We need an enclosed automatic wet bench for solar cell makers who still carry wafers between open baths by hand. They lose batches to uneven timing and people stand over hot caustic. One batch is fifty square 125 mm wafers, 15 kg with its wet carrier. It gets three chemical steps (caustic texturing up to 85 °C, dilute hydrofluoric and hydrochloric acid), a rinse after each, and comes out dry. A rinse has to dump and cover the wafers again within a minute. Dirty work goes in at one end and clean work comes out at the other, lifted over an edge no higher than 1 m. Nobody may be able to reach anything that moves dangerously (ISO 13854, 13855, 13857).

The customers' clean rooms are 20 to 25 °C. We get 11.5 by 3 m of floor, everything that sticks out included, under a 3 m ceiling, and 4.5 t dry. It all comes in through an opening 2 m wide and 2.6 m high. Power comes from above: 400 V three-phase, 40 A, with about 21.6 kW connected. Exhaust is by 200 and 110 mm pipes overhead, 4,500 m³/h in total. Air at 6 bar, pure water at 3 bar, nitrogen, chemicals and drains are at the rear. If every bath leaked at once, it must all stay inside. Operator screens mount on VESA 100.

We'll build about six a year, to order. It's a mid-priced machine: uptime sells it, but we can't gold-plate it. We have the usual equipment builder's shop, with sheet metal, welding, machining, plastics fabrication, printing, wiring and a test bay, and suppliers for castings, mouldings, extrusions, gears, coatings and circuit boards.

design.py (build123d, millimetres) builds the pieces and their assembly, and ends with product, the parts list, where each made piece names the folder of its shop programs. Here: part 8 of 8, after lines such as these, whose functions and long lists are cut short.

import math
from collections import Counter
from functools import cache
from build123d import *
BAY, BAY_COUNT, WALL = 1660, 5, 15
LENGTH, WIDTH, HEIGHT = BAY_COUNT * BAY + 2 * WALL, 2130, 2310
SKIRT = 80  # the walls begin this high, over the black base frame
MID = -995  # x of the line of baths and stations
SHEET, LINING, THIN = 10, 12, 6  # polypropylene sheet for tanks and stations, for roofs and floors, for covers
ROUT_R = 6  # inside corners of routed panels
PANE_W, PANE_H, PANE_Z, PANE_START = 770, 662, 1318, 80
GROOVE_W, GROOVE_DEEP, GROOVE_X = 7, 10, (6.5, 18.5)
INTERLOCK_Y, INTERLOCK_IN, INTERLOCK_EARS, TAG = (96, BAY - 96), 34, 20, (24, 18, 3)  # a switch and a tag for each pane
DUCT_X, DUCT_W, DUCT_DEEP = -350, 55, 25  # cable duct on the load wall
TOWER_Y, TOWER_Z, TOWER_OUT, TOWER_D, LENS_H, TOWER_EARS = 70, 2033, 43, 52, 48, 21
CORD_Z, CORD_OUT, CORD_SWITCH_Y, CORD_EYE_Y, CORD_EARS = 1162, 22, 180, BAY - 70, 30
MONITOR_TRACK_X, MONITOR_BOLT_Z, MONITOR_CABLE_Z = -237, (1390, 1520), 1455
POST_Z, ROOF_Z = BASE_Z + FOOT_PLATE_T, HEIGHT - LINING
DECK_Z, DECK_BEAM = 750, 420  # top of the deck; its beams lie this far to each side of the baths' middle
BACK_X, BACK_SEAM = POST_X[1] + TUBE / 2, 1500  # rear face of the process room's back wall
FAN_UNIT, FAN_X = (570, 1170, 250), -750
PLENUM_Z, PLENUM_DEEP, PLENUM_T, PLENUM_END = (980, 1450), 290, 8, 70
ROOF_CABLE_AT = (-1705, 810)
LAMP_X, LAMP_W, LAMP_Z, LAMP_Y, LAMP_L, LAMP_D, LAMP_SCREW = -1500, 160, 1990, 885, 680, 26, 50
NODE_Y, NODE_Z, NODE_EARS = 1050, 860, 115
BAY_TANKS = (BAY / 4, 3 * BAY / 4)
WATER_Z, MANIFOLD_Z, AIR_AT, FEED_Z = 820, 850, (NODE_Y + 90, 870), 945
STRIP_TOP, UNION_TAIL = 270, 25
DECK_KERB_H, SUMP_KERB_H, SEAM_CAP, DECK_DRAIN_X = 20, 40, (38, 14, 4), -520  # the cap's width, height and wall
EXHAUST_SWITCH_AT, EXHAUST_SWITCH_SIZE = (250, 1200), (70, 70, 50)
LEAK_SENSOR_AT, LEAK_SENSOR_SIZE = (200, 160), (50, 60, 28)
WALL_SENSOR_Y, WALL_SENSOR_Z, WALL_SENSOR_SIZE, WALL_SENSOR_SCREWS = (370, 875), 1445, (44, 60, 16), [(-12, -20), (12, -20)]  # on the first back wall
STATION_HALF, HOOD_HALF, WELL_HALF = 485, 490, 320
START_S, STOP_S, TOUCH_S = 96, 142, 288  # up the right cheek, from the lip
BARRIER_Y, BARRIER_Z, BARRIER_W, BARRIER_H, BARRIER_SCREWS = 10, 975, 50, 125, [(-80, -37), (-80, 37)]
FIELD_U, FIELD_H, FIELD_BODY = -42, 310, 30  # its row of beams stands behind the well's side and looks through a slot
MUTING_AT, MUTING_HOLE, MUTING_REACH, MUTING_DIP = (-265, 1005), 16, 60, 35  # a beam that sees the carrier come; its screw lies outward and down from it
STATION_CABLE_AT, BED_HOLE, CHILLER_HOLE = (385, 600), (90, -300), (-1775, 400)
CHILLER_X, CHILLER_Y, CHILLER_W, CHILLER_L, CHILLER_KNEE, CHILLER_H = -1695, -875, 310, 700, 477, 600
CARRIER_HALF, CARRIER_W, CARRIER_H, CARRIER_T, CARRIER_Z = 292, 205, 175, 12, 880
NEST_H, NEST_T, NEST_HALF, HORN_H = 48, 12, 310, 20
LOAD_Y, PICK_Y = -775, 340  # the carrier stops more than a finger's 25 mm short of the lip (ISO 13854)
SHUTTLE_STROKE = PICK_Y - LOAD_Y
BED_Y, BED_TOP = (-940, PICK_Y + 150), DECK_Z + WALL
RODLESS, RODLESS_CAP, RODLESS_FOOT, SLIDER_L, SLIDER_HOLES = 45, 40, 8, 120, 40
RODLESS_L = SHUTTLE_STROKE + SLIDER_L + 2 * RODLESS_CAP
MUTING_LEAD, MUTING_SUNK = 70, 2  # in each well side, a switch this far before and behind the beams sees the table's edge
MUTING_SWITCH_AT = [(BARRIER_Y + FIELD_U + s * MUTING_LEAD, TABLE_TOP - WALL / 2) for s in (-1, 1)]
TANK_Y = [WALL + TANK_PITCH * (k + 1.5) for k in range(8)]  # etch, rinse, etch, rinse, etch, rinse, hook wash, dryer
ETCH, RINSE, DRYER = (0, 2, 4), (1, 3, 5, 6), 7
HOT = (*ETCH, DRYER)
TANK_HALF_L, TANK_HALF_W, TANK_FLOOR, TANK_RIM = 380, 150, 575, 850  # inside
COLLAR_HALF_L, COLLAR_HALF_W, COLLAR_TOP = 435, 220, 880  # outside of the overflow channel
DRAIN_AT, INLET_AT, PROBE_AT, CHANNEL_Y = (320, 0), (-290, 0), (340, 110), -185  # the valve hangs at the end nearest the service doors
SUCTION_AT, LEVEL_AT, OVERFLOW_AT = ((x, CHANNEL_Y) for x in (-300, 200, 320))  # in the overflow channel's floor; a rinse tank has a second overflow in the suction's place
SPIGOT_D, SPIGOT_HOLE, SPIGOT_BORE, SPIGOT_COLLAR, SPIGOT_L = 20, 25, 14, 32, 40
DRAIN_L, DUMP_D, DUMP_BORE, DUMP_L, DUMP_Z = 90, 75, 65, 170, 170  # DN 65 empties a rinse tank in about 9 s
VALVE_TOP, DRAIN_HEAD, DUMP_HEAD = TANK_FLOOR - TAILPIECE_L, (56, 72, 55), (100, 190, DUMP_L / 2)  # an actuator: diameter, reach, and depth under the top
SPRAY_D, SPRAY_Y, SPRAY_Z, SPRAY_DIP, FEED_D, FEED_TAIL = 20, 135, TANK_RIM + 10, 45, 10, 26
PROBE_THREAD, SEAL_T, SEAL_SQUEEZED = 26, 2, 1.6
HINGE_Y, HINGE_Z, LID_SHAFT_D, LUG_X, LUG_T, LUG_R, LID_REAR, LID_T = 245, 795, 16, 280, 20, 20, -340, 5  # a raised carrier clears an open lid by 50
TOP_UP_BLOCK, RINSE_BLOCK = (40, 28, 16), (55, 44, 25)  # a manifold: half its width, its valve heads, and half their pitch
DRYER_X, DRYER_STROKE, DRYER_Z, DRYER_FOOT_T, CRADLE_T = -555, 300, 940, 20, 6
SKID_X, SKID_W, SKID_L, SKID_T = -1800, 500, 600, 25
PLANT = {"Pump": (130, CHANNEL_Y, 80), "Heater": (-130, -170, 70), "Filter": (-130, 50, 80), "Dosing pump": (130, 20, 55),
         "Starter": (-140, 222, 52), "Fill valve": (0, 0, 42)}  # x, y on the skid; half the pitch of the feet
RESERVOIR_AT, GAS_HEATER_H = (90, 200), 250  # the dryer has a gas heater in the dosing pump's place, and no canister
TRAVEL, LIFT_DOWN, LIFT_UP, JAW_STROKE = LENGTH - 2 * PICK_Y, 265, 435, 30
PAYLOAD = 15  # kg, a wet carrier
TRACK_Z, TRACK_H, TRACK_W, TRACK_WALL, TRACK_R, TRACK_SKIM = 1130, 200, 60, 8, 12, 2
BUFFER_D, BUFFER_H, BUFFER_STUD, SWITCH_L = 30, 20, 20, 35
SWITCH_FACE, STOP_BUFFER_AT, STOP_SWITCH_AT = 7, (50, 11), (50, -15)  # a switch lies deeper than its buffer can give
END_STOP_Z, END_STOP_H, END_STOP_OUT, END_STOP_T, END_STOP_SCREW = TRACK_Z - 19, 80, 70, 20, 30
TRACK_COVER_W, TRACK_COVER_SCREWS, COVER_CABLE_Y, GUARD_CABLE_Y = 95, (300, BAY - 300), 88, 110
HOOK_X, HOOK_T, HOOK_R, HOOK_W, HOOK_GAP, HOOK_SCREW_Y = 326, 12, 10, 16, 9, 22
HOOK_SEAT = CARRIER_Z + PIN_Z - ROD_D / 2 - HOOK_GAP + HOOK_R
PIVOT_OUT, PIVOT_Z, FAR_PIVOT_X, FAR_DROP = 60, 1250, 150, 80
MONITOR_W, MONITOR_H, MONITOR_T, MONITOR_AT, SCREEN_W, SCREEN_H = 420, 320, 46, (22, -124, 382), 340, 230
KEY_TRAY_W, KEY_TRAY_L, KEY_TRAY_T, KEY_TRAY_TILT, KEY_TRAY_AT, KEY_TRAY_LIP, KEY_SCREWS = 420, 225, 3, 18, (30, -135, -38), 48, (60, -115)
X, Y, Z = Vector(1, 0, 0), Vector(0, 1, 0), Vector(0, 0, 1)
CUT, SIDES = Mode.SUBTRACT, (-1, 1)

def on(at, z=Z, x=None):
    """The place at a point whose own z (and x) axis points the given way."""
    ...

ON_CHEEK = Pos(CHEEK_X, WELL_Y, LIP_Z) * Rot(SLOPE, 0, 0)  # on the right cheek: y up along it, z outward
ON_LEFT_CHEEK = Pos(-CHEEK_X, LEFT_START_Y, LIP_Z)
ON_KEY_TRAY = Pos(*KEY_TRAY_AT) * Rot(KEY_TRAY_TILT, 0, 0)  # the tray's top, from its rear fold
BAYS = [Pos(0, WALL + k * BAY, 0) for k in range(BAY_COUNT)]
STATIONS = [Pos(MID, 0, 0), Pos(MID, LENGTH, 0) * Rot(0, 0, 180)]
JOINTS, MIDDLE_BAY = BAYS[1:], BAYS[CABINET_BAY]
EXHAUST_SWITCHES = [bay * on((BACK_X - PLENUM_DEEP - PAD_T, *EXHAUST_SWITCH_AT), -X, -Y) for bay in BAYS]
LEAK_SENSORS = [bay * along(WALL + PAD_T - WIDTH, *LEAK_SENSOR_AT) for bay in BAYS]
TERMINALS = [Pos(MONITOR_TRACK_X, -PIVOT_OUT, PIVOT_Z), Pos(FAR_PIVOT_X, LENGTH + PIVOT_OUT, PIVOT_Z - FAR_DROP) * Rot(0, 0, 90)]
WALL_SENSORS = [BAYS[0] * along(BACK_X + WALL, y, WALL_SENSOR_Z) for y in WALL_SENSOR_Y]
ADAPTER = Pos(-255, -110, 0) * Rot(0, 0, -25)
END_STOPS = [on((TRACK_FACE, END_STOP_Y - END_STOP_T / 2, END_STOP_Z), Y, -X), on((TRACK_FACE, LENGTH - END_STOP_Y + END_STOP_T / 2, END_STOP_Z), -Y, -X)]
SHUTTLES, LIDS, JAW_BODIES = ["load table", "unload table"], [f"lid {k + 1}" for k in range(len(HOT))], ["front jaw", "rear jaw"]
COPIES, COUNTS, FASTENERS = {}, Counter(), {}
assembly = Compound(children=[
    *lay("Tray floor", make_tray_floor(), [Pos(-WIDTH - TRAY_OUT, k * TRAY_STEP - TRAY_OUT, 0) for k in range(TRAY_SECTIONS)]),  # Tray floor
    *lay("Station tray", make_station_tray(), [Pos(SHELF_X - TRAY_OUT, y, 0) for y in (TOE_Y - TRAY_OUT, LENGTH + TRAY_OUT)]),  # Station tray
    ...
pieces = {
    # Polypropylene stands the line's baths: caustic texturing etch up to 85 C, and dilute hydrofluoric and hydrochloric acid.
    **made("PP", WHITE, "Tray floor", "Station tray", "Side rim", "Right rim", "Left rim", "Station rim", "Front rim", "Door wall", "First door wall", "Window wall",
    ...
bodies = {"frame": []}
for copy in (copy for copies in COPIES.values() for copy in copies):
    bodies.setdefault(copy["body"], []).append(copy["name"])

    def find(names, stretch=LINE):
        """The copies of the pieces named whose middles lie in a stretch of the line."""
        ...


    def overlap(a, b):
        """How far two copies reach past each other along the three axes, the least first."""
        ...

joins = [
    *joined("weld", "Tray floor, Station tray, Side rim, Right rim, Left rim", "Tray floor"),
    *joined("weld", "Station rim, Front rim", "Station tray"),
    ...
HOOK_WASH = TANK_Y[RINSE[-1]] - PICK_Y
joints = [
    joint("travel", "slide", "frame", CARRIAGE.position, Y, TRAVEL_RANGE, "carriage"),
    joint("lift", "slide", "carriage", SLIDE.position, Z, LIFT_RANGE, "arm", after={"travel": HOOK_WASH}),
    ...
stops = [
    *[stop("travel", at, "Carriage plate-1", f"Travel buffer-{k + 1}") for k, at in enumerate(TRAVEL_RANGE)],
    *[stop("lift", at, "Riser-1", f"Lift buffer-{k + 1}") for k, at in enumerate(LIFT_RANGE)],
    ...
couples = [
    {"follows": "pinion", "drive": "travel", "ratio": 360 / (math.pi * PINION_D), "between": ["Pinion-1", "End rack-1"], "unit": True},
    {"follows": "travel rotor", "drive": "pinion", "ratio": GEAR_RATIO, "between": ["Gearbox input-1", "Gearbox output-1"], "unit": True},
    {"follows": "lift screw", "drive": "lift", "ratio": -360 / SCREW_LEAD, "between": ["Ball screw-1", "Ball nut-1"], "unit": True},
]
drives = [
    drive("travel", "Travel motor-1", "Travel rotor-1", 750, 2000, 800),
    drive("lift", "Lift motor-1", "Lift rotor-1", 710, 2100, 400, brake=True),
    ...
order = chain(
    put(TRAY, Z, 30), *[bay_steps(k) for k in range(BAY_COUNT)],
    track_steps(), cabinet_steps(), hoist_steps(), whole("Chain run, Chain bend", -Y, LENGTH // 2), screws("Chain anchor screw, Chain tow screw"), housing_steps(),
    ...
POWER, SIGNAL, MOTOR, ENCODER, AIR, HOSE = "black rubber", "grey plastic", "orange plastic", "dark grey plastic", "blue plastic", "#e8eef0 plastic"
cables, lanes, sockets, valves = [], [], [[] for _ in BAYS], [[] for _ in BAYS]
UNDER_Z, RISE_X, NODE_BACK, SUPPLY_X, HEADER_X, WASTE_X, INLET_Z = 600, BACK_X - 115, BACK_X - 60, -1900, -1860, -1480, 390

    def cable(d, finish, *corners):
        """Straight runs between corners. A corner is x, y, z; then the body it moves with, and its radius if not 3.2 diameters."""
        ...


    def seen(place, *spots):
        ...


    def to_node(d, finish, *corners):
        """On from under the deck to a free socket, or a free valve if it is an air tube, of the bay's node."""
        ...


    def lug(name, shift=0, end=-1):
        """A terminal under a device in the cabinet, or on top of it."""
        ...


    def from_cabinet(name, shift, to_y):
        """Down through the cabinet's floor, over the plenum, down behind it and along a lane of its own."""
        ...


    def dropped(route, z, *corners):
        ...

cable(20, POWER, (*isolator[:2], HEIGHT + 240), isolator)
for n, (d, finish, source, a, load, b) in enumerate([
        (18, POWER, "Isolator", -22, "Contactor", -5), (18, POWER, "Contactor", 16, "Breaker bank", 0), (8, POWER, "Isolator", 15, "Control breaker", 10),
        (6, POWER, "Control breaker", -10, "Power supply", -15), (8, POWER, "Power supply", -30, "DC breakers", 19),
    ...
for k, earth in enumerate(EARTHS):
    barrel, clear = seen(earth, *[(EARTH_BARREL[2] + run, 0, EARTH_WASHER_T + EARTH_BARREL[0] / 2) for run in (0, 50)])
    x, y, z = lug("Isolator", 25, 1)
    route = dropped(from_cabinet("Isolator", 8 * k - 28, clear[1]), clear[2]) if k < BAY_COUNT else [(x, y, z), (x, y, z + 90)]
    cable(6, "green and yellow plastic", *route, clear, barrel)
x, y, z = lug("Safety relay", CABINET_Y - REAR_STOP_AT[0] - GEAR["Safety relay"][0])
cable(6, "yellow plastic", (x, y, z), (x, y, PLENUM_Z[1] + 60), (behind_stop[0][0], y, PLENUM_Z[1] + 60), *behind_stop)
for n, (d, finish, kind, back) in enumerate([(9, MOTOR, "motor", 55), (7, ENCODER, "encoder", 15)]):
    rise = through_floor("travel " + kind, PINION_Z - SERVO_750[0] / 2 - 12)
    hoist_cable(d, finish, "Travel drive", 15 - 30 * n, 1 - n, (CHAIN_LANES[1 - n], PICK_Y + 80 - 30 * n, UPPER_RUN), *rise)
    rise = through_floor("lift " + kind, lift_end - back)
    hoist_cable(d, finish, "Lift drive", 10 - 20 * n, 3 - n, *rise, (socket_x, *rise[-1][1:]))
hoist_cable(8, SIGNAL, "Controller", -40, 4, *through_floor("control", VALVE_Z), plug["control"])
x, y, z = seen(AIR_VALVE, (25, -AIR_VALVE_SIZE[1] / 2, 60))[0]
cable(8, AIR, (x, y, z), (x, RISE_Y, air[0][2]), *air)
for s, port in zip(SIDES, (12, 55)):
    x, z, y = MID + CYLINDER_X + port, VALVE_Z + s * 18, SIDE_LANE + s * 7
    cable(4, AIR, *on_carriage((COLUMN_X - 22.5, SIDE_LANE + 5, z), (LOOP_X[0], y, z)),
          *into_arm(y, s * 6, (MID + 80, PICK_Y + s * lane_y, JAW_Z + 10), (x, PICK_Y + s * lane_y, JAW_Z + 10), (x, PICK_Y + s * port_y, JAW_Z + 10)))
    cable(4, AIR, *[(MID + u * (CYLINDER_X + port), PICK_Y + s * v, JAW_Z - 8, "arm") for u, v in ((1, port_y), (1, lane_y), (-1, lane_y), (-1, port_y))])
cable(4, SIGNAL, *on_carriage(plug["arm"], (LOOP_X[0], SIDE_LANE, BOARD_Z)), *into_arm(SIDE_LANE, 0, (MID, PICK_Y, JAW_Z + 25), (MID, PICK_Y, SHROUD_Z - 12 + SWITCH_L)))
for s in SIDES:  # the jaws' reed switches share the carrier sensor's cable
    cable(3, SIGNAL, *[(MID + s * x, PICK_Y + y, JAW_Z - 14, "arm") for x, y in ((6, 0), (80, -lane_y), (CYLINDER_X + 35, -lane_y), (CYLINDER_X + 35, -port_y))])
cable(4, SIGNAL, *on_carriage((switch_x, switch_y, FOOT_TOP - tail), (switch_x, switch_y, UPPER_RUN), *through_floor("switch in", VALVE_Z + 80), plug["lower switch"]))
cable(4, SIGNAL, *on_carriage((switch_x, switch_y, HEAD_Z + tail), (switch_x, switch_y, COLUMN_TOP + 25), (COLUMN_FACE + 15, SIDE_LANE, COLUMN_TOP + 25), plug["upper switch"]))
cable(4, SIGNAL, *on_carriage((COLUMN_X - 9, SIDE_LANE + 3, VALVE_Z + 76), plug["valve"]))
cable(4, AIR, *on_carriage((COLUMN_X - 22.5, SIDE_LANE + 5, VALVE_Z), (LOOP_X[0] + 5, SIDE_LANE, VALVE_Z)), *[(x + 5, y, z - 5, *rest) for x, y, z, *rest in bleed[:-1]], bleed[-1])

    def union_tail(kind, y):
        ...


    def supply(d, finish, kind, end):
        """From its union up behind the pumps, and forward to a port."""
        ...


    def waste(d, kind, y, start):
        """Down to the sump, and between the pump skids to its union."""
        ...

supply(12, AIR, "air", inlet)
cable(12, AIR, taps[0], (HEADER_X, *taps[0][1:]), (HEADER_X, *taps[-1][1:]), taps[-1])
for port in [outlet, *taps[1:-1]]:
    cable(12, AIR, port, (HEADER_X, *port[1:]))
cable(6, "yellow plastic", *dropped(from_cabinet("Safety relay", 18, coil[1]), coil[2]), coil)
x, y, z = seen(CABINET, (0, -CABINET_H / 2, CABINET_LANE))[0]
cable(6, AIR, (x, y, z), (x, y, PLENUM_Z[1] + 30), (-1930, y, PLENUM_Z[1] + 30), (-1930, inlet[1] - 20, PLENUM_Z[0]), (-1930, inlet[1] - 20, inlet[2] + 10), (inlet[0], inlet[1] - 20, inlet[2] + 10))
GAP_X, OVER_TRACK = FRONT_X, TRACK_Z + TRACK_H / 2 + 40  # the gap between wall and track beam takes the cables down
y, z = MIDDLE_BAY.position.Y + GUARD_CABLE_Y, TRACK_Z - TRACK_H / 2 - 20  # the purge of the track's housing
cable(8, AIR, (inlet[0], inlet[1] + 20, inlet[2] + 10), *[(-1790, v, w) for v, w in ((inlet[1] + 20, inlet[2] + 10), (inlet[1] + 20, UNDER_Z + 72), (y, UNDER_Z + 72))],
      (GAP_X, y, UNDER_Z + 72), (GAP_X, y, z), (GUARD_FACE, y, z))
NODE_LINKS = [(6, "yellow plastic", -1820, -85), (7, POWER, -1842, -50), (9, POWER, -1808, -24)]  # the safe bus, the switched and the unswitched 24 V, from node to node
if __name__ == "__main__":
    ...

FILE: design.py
    for k, bay in enumerate(BAYS):
        y0 = bay.position.Y
        node_y, hole_y, switch_z = y0 + NODE_Y, y0 + ROOF_CABLE_AT[1], PANE_Z + GROOVE_DEEP + 14
        for place, size, way, low in ((EXHAUST_SWITCHES[k], EXHAUST_SWITCH_SIZE, -1, UNDER_Z + 60), (LEAK_SENSORS[k], LEAK_SENSOR_SIZE, 1, UNDER_Z + 45)):
            x, y, z = seen(place, (18, way * size[1] / 2, 12))[0]
            to_node(5, SIGNAL, (x, y, z), (x, y, low))
        waste(25, "deck", y0 + BAY / 2, (MID + DECK_DRAIN_X, y0 + BAY / 2, DECK_Z - WALL - SPIGOT_L))
        for y in INTERLOCK_Y:
            to_node(5, SIGNAL, *[(x, y0 + y, z) for x, z in ((-57, switch_z), (-80, switch_z), (-80, OVER_TRACK), (GAP_X, OVER_TRACK), (GAP_X, UNDER_Z - 5))])
        lamp_y, over, under = y0 + LAMP_Y + 60, HEIGHT + 25, ROOF_Z - 75
        cable(5, SIGNAL, (LAMP_X, lamp_y, LAMP_Z + LAMP_W / 2 + LAMP_D / 2), (LAMP_X, lamp_y, over), (ROOF_CABLE_AT[0], hole_y + 16, over), (ROOF_CABLE_AT[0], hole_y + 16, under),
              (-1935, node_y - 60, under), (-1935, node_y - 60, NODE_Z + 42), (NODE_BACK, node_y - 60, NODE_Z + 42))
        if k:
            cable(8, SIGNAL, *[(x, y, z) for x, y, z in ((NODE_BACK, node_y - BAY - 20, NODE_Z + 42), (-1830, node_y - BAY - 20, NODE_Z + 42), (-1830, node_y - BAY - 20, DECK_Z),
                                                        (-1830, node_y - 40, DECK_Z), (-1830, node_y - 40, NODE_Z + 42), (NODE_BACK, node_y - 40, NODE_Z + 42))])
            for d, finish, x, at in NODE_LINKS:
                cable(d, finish, *[(u, node_y + at + v, z) for u, v, z in ((NODE_BACK, 8 - BAY, NODE_Z + 31), (x, 8 - BAY, NODE_Z + 31), (x, 8 - BAY, DECK_Z + 15),
                                                                          (x, 0, DECK_Z + 15), (x, 0, NODE_Z + 31), (NODE_BACK, 0, NODE_Z + 31))])
            cable(8, POWER, *[(FAN_X, y0 + s * (BAY - FAN_UNIT[1]) / 2, HEIGHT + 20) for s in SIDES])
    node_y = MIDDLE_BAY.position.Y + NODE_Y
    for (d, finish, _, at), source, shift in zip(NODE_LINKS, ("Safety relay", "Motion relay", "DC breakers"), (5, 0, 0)):
        y = node_y + at - 8
        *route, (x, _, z) = from_cabinet(source, shift, y)[:3]
        cable(d, finish, *route, (x, y, z), (x, y, NODE_Z + 31), (NODE_BACK, y, NODE_Z + 31))
    cable(8, SIGNAL, *from_cabinet("Controller", -60, node_y - 85)[:3], (-1950, node_y - 85, PLENUM_Z[1] + 50), (-1950, node_y - 85, NODE_Z + 42), (NODE_BACK, node_y - 85, NODE_Z + 42))

    for sensor, s in zip(WALL_SENSORS, SIDES):
        x, y, z = seen(sensor, (0, -WALL_SENSOR_SIZE[1] / 2, WALL_SENSOR_SIZE[2] / 2))[0]
        to_node(5, POWER, (x, y, z), (x, y, FEED_Z), (x, WALL + BAY_TANKS[0] + s * SPRAY_Y, FEED_Z))

    def over_roof(breaker, shift, bay):
        """From the breakers up through the roof of another bay."""
        x, y, z = lug(breaker, shift)
        hole_y, high = BAYS[bay].position.Y + ROOF_CABLE_AT[1] - 8, ROOF_Z - 90 + 12 * bay
        return [(x, y, z), (x, y, PLENUM_Z[1] + 50), (-1945, y, PLENUM_Z[1] + 50), (-1945, y, high), (-1945, hole_y, high), (ROOF_CABLE_AT[0], hole_y, high), (ROOF_CABLE_AT[0], hole_y, HEIGHT + 50)]

    fan = over_roof("Breaker bank", 90, 1)
    cable(8, POWER, *fan, (FAN_X - FAN_UNIT[0] / 2, *fan[-1][1:]))

    # at each tank
    DECK_TOP = SKIRT + LINING + SKID_T

    for k, y in enumerate(TANK_Y):
        floor, rear = TANK_FLOOR - SHEET, MID - COLLAR_HALF_L - FEED_TAIL
        drain_x, inlet_x, suction_x, channel_y = MID + DRAIN_AT[0], MID + INLET_AT[0], MID + SUCTION_AT[0], y + CHANNEL_Y

        def feed(s):
            """Through the back wall to a tail on the collar, which opens into a spray bar or the overflow channel."""
            return [(RISE_X - 30, y + s * SPRAY_Y, FEED_Z), (BACK_X + 50, y + s * SPRAY_Y, FEED_Z), (rear - 40, y + s * SPRAY_Y, SPRAY_Z), (rear, y + s * SPRAY_Y, SPRAY_Z)]

        waste(40, "overflow", y, (MID + OVERFLOW_AT[0], channel_y, DECK_Z - SPIGOT_L))
        to_node(5, SIGNAL, *[(MID + PROBE_AT[0], y + PROBE_AT[1], z) for z in (floor - SEAL_SQUEEZED - 25, floor - 55)])
        (_, reach, drop), (half, _, pitch) = (DRAIN_HEAD, TOP_UP_BLOCK) if k in HOT else (DUMP_HEAD, RINSE_BLOCK)
        x, z = drain_x - reach, VALVE_TOP - drop
        to_node(6, AIR, (x, y, z), (x - 38, y, z), (x - 38, y - 75, z))
        for s in SIDES[:1] if k in HOT else SIDES:  # a hot bath is only topped up, through one of the manifold's valves
            port_z, aside = MANIFOLD_Z + pitch * s, half + 52 + 6 * s
            to_node(6, AIR, *[(BACK_X - 30, y + v, z) for v, z in ((half + 20, port_z), (aside, port_z), (aside, DECK_Z + 24 + 4 * s))])
            if k != DRYER:
                cable(14, HOSE, (NODE_BACK, y + s * 25, MANIFOLD_Z + 35), (RISE_X - 30, y + s * 25, MANIFOLD_Z + 35), *feed(s))
        into_tank = [(inlet_x, y, INLET_Z), (inlet_x, y, floor - SPIGOT_L)]
        if k in RINSE:
            inward = math.copysign(half / 2, union_tail("rinse", y)[1] - y)
            supply(40, HOSE, "rinse", (NODE_BACK, y + inward, WATER_Z + 5))
            cable(40, HOSE, *[(x, y - inward, z) for x, z in ((NODE_BACK, WATER_Z + 5), (SUPPLY_X, WATER_Z + 5), (SUPPLY_X, INLET_Z))], *into_tank)
            waste(40, "spill", y, (suction_x, channel_y, DECK_Z - SPIGOT_L))
            continue
        (pump_x, _), (heater_x, heater_y), (filter_x, filter_y), (dosing_x, dosing_y), (starter_x, starter_y), (fill_x, _) = ((SKID_X + x, y + v) for x, v, _ in PLANT.values())
        can_x, can_y, top, arch = SKID_X + RESERVOIR_AT[0], y + RESERVOIR_AT[1], DECK_TOP + 370, DECK_TOP + 455
        supply(25, HOSE, "water", (NODE_BACK, y, WATER_Z))
        waste(25, "drain", y, (drain_x, y, VALVE_TOP - DRAIN_L - UNION_TAIL))
        cable(40, HOSE, (suction_x, channel_y, DECK_Z - SPIGOT_L), (suction_x, channel_y, DECK_TOP + 90), (pump_x + 190, channel_y, DECK_TOP + 90))
        cable(25, HOSE, (pump_x + 135, channel_y, DECK_TOP + 190), (pump_x + 135, channel_y, arch), (heater_x, heater_y - 28, arch), (heater_x, heater_y - 28, top))
        cable(25, HOSE, (heater_x, heater_y + 28, top), (heater_x, heater_y + 28, arch), (filter_x, filter_y - 28, arch), (filter_x, filter_y - 28, top))
        cable(25, HOSE, (filter_x, filter_y + 28, top), (filter_x, filter_y + 28, arch), (-1480, y, arch), (-1480, y, INLET_Z), *into_tank)
        to_node(5, SIGNAL, *[(MID + LEVEL_AT[0], channel_y + v, z) for v, z in ((0, DECK_Z - SEAL_SQUEEZED - 25), (0, UNDER_Z + 30), (-45, UNDER_Z + 30))])
        x, tail_y, z = union_tail("fill", y)
        cable(12, HOSE, (x, tail_y, z), (fill_x, tail_y, z), (fill_x, y + math.copysign(28, tail_y - y), z))
        for d, finish, v in ((6, AIR, -18), (5, SIGNAL, -6)):  # the fill valve's pilot air and its flow meter
            to_node(d, finish, *[(fill_x + u, y + v, z) for u, z in ((25, DECK_TOP + 75), (72, DECK_TOP + 75), (72, top - 60))], (fill_x + 110, y + v - 40, top), (fill_x + 110, y + v - 40, UNDER_Z + 25 + v))
        filled = (fill_x, y, DECK_TOP + 110)
        if k == DRYER:
            gas = DECK_TOP + GAS_HEATER_H + 40
            cable(14, HOSE, filled, (fill_x, y, gas + 50), (dosing_x, dosing_y - 28, gas + 50), (dosing_x, dosing_y - 28, gas))
            for s in SIDES:
                cable(14, HOSE, (dosing_x, dosing_y + 28, gas), (dosing_x, dosing_y + 28, top), (RISE_X - 30, y + s * SPRAY_Y, top), *feed(s))
            cable(8, POWER, *[(u, v, DECK_TOP + 120) for u, v in ((starter_x + 70, starter_y), (dosing_x, starter_y), (dosing_x, dosing_y + 35))])
            cable(14, HOSE, (NODE_BACK, y + 27, MANIFOLD_Z), (-1793, y + 27, MANIFOLD_Z), (-1793, y + 27, top - 50), (filter_x + 62, filter_y - 11, top - 50))  # topped up at the filter's head
        else:
            cable(14, HOSE, filled, (fill_x, y, top), (RISE_X - 30, y + SPRAY_Y, top), *feed(1))
            cable(6, HOSE, (can_x, can_y, DECK_TOP + 315), (can_x, can_y, top), (-1560, can_y, top), (-1560, can_y, DECK_TOP + 80), (-1560, dosing_y, DECK_TOP + 80), (dosing_x + 70, dosing_y, DECK_TOP + 80))
            cable(6, HOSE, *[(u, dosing_y, DECK_TOP + z) for u, z in ((dosing_x + 55, 120), (dosing_x + 55, 175), (fill_x + 15, 175), (fill_x + 15, 90))])
            to_node(5, SIGNAL, (dosing_x, dosing_y + 20, DECK_TOP + 150), (dosing_x, dosing_y + 20, top + 40))
        for s in SIDES:
            port_y, out_y, z = y + HINGE_Y - 67, y + HINGE_Y - 112 - 4 * s, HINGE_Z + 16 * s
            to_node(6, AIR, (BACK_X - 30, port_y, z), (BACK_X - 30, out_y, z), (BACK_X - 72, out_y, z), (BACK_X - 72, out_y, DECK_Z - 45 + 4 * s))
        to_node(4, SIGNAL, *[(x, y + HINGE_Y, z) for x, z in ((BACK_X - 60, HINGE_Z), (BACK_X - 80, HINGE_Z), (BACK_X - 80, DECK_Z - 8))])
        cable(10, POWER, *dropped(from_cabinet("Breaker bank", 12 * HOT.index(k) - 98, starter_y), DECK_TOP + 420), *[(starter_x - 30, starter_y, DECK_TOP + z) for z in (240, 170)])
        to_node(5, SIGNAL, *[(starter_x + 40, starter_y, z) for z in (DECK_TOP + 170, top + 55)])
        for d, s, lane, low, (x, to_y, z) in ((10, -1, 110, 100, (heater_x - 53, heater_y, 320)), (8, 1, 100, 60, (pump_x - 50, channel_y, 165))):
            lane_x = starter_x + s * lane
            cable(d, POWER, *[(u, v, DECK_TOP + w) for u, v, w in ((starter_x + s * 70, starter_y, low), (lane_x, starter_y, low), (lane_x, to_y, low), (lane_x, to_y, z), (x, to_y, z))])
    y, stepper_z = TANK_Y[DRYER], DRYER_Z + DRYER_STROKE + 110
    for d, finish, s in ((8, MOTOR, -1), (6, ENCODER, 1)):
        hole_y, z = y + SPRAY_Y + 5 * s, stepper_z + 12 * s
        cable(d, finish, *dropped(from_cabinet("Stepper drive", 6 * s, hole_y), FEED_Z + 11), (MID + DRYER_X, hole_y, FEED_Z + 11), (MID + DRYER_X, hole_y, z), (MID + DRYER_X, y + 28, z))

    # at each end
    for k, end in enumerate(STATIONS):
        hole_x, hole_z = STATION_CABLE_AT

        def through_wall(side, n, *spots):
            """From a place in the station down to the hole in the end wall and through it."""
            x, z = side * hole_x + 9 * (n % 3 - 1), hole_z + 9 * (n // 3 - 1)
            return seen(end, *spots, (x, spots[-1][1], z), (x, 130 + 12 * n, z))

        def under_cheek(s, deep):
            return seen(ON_CHEEK, (0, s, -deep), (0, s, -deep - 40))

        to_node(5, SIGNAL, *through_wall(1, 0, *under_cheek(START_S, 48)))
        to_node(5, SIGNAL, *through_wall(-1, 0, *seen(ON_LEFT_CHEEK, (0, 11, -40), (0, 90, -40))))
        to_node(8, SIGNAL, *through_wall(1, 1, *under_cheek(TOUCH_S + 60, 40)))
        button = through_wall(1, 2, *under_cheek(STOP_S, 48.5))
        cable(6, "yellow plastic", *dropped(from_cabinet("Safety relay", -18 + 8 * k, button[-1][1]), button[-1][2]), *button[::-1])
        for s in SIDES:
            to_node(5, SIGNAL, *through_wall(s, 3, (s * (WELL_HALF + SHEET + FIELD_BODY), BARRIER_Y + FIELD_U, BARRIER_Z), (s * hole_x, BARRIER_Y + FIELD_U, BARRIER_Z), (s * hole_x, -120, BARRIER_Z)))
            cable(4, SIGNAL, *seen(end, *[(s * (WELL_HALF + SHEET + FIELD_BODY / 2), y, MUTING_AT[1]) for y in (MUTING_AT[0] + FIELD_BODY / 2, BARRIER_Y + FIELD_U - FIELD_BODY / 2)]))
            for (y, z), way in zip(MUTING_SWITCH_AT, SIDES):  # the inner lead passes between the well's side and the end wall
                start, beside, over = WELL_HALF + MUTING_SUNK + SWITCH_L, WELL_HALF + SHEET + ROUT_R / 2, z + 50
                cable(4, SIGNAL, *seen(end, *[(s * x, y, w) for x, w in ((start, z), (start + 15, z), (start + 15, over), (beside, over))],
                                       (s * beside, BARRIER_Y + FIELD_U + way * FIELD_BODY / 2, over)))
            port_y, z, x = LOAD_Y + SHUTTLE_STROKE / 2 + s * (RODLESS_L - RODLESS_CAP) / 2, BED_TOP + RODLESS / 2, BED_HOLE[0] + 5 * s
            to_node(6, AIR, *through_wall(1, 7 + s, (RODLESS / 2, port_y, z), (x, port_y, z), (x, BED_HOLE[1], z), (x, BED_HOLE[1], hole_z + 9))[:-2], *seen(end, (hole_x + 9 * s, -130, hole_z + 9), (hole_x + 9 * s, 240 + 12 * s, hole_z + 9)))
        to_node(4, SIGNAL, *seen(end, (RODLESS / 2, BED_HOLE[1] + 8, BED_TOP + 35), (BED_HOLE[0], BED_HOLE[1] + 8, BED_TOP + 35), (BED_HOLE[0], BED_HOLE[1] + 8, hole_z), (hole_x, -150, hole_z), (hole_x, 200, hole_z)))
        wall_y, inward = (0, LENGTH)[k], (1, -1)[k]
        x, y, z = seen(END_STOPS[k], (*STOP_SWITCH_AT, END_STOP_T + SWITCH_FACE - SWITCH_L))[0]
        y1, y2, low = y - inward * 13, wall_y + inward * (WALL + GUARD_CABLE_Y), TRACK_Z - TRACK_H / 2 - 20
        to_node(4, SIGNAL, (x, y, z), (x, y1, z), (x - 26, y1, z), (x - 26, y1, low), (x - 26, y2, low), (GAP_X, y2, low), (GAP_X, y2, UNDER_Z - 25))
        y1, y2 = wall_y + inward * 50, wall_y + inward * 110
        monitor = seen(TERMINALS[k] * on(MONITOR_AT, Y), (-55, -135, 0), (-55, -135, 40))
        to_node(6, POWER, *monitor, (MONITOR_TRACK_X, wall_y - inward * 70, MONITOR_CABLE_Z), (MONITOR_TRACK_X, y1, MONITOR_CABLE_Z), (-90, y2, MONITOR_CABLE_Z - 60), (-90, y2, OVER_TRACK),
                (GAP_X, y2, OVER_TRACK), (GAP_X, y2, UNDER_Z - 35))
        keys = seen(ON_KEY_TRAY, (-110, KEY_SCREWS[1] + 85, 12)) + seen(ON_KEY_TRAY * Pos(0, 0, -KEY_TRAY_T) * Rot(-KEY_TRAY_TILT, 0, 0), (-110, -10, 26), (-110, 45, 26))
        loop = [(*spot, "frame", 45) for spot in seen(TERMINALS[k], (-90, -90, -255), (-190, -90, -255))]
        cable(8, "#4a4a40 plastic", *seen(TERMINALS[k], *keys), *loop, *seen(TERMINALS[k], (-190, -90, -45), (-50, -45, -45), (-50, -45, 190), (10, -85, 245), (10, MONITOR_AT[1], 245)))

    # tower, stop cord and the terminal's supply
    y = WALL + TOWER_Y
    to_node(6, SIGNAL, (0, y, TOWER_Z), (-85, y, TOWER_Z), (-85, y, OVER_TRACK + 15), (GAP_X, y + 10, OVER_TRACK + 15), (GAP_X, y + 10, UNDER_Z - 45))
    cable(6, "yellow plastic", *dropped(from_cabinet("Safety relay", 0, y), UNDER_Z - 55), (GAP_X, y, UNDER_Z - 55), (GAP_X, y, CORD_Z), (CORD_OUT, y, CORD_Z), (CORD_OUT, WALL + CORD_SWITCH_Y - 66, CORD_Z))
    cable(3, "#e06a78 plastic", (CORD_OUT, WALL + CORD_SWITCH_Y + 135, CORD_Z), (CORD_OUT, BAYS[-1].position.Y + CORD_EYE_Y - 30, CORD_Z), (CORD_OUT, BAYS[-1].position.Y + CORD_EYE_Y, CORD_Z - 5.5))
    lead_x = DUCT_X - DUCT_W / 2 - 4
    cable(5, "white plastic", *seen(ADAPTER, (-125, 0, 20), (-145, 0, 20)), (lead_x, -32, 130), (lead_x, -32, 1430), (-330, -140, 1490), (-330, -PIVOT_OUT + MONITOR_AT[1], 1490))
    cable(6, "white plastic", *over_roof("Control breaker", 0, 0), (-1500, -10, HEIGHT + 50), (-60, -10, HEIGHT + 50), (-60, -10, 1100), (10, -20, 400), (45, -120, 4), (35, -230, 4, "frame", 60),
          *seen(ADAPTER, (200, 0, 12), (125, 0, 15)))
    back, (x, z) = CHILLER_Y + CHILLER_L, CHILLER_HOLE
    heater_x, heater_y = SKID_X + PLANT["Heater"][0], TANK_Y[0] + PLANT["Heater"][1]
    for s in SIDES:  # to the first heater's jacket and back
        cable(16, POWER, (x + 12 * s, back, z + 8), (x + 12 * s, 400, z + 8), (heater_x, 700, DECK_TOP + 165 + 80 * s), (heater_x, heater_y - 45, DECK_TOP + 165 + 80 * s))
    cable(12, POWER, *dropped(from_cabinet("Breaker bank", 65, 300), z - 14), (x, 300, z - 14), (x, back, z - 14))

    product = {
        "name": "Enclosed batch wet bench with carrier hoist",
        "yearly": 6,
        "pieces": pieces, "bodies": bodies, "joins": joins, "joints": joints, "stops": stops, "couples": couples, "drives": drives, "cables": cables, "order": order,
        # The rubber lips give way to all that runs through their slots.
        "bends": [[lip["name"], part["name"]] for lips, parts in (("Slot lip", "Arm beam, Arm cheek, Upper arm plough, Lower arm plough, Beam grommet"),
                                                                  ("Upper track lip, Lower track lip", "Track plough, Carriage neck, Column screw, Gearbox, Gearbox output"))
                  for lip in find(lips) for part in find(parts) if overlap(lip, part)[0] > 0],
        "tools": [{"on": copy, "at": [MID, y, z], "payload_kg": PAYLOAD} for copy, y, z in (
            ("Hook-1", PICK_Y, HOOK_SEAT), ("Cradle arm-1", TANK_Y[DRYER], TANK_FLOOR + NEST_H), ("Shuttle table-1", LOAD_Y, CARRIER_Z), ("Shuttle table-2", LENGTH - LOAD_Y, CARRIER_Z))],
        "beside": ["Mains adapter-1"],
        "show": [
            {"move": {"lift": LIFT_UP, LIDS[-1]: 90}, "seconds": 0.6},
            {"move": {"travel": HOOK_WASH, "dryer lift": DRYER_STROKE, SHUTTLES[1]: SHUTTLE_STROKE}, "seconds": 1.4},
            {"move": {"lift": -LIFT_DOWN}, "seconds": 0.6},
            {"move": {"lift": LIFT_UP}, "seconds": 0.6},
            {"move": {"travel": 0, SHUTTLES[0]: SHUTTLE_STROKE}, "seconds": 1.4},
            {"move": {"lift": 0}, "seconds": 0.5},
            {"move": {jaw: JAW_STROKE for jaw in JAW_BODIES}, "seconds": 0.3},
            {"move": {"lift": HOOK_GAP}, "seconds": 0.1},
            {"move": {"lift": LIFT_UP, "carrier": LIFT_UP - HOOK_GAP, **{lid: 90 for lid in LIDS[:-1]}}, "seconds": 0.9},
        ],
        "spec": {"grams": 3700000, "volts": 400, "watts": 21600, "hot": {copy["name"]: degrees for name, degrees in (("Heater", 85), ("Gas heater", 80), ("Starter", 55)) for copy in COPIES[name]},
                 "flows": [{"of": "water", "bar": 0.03, "bore": 12, **{mouth: [MID + DRAIN_AT[0], TANK_Y[DRYER], z] for mouth, z in (("in", TANK_FLOOR - 2), ("out", VALVE_TOP - DRAIN_L - UNION_TAIL + 7))}},
                           {"of": "water", "bar": 0.07, "bore": 60, "in": [MID + DRAIN_AT[0], TANK_Y[RINSE[0]], TANK_FLOOR - 2], "out": [-WIDTH - 30, TANK_Y[RINSE[0]], DUMP_Z]}],
                 "mates": [["Terminal arm-1", "VESA 100"]]},
    }
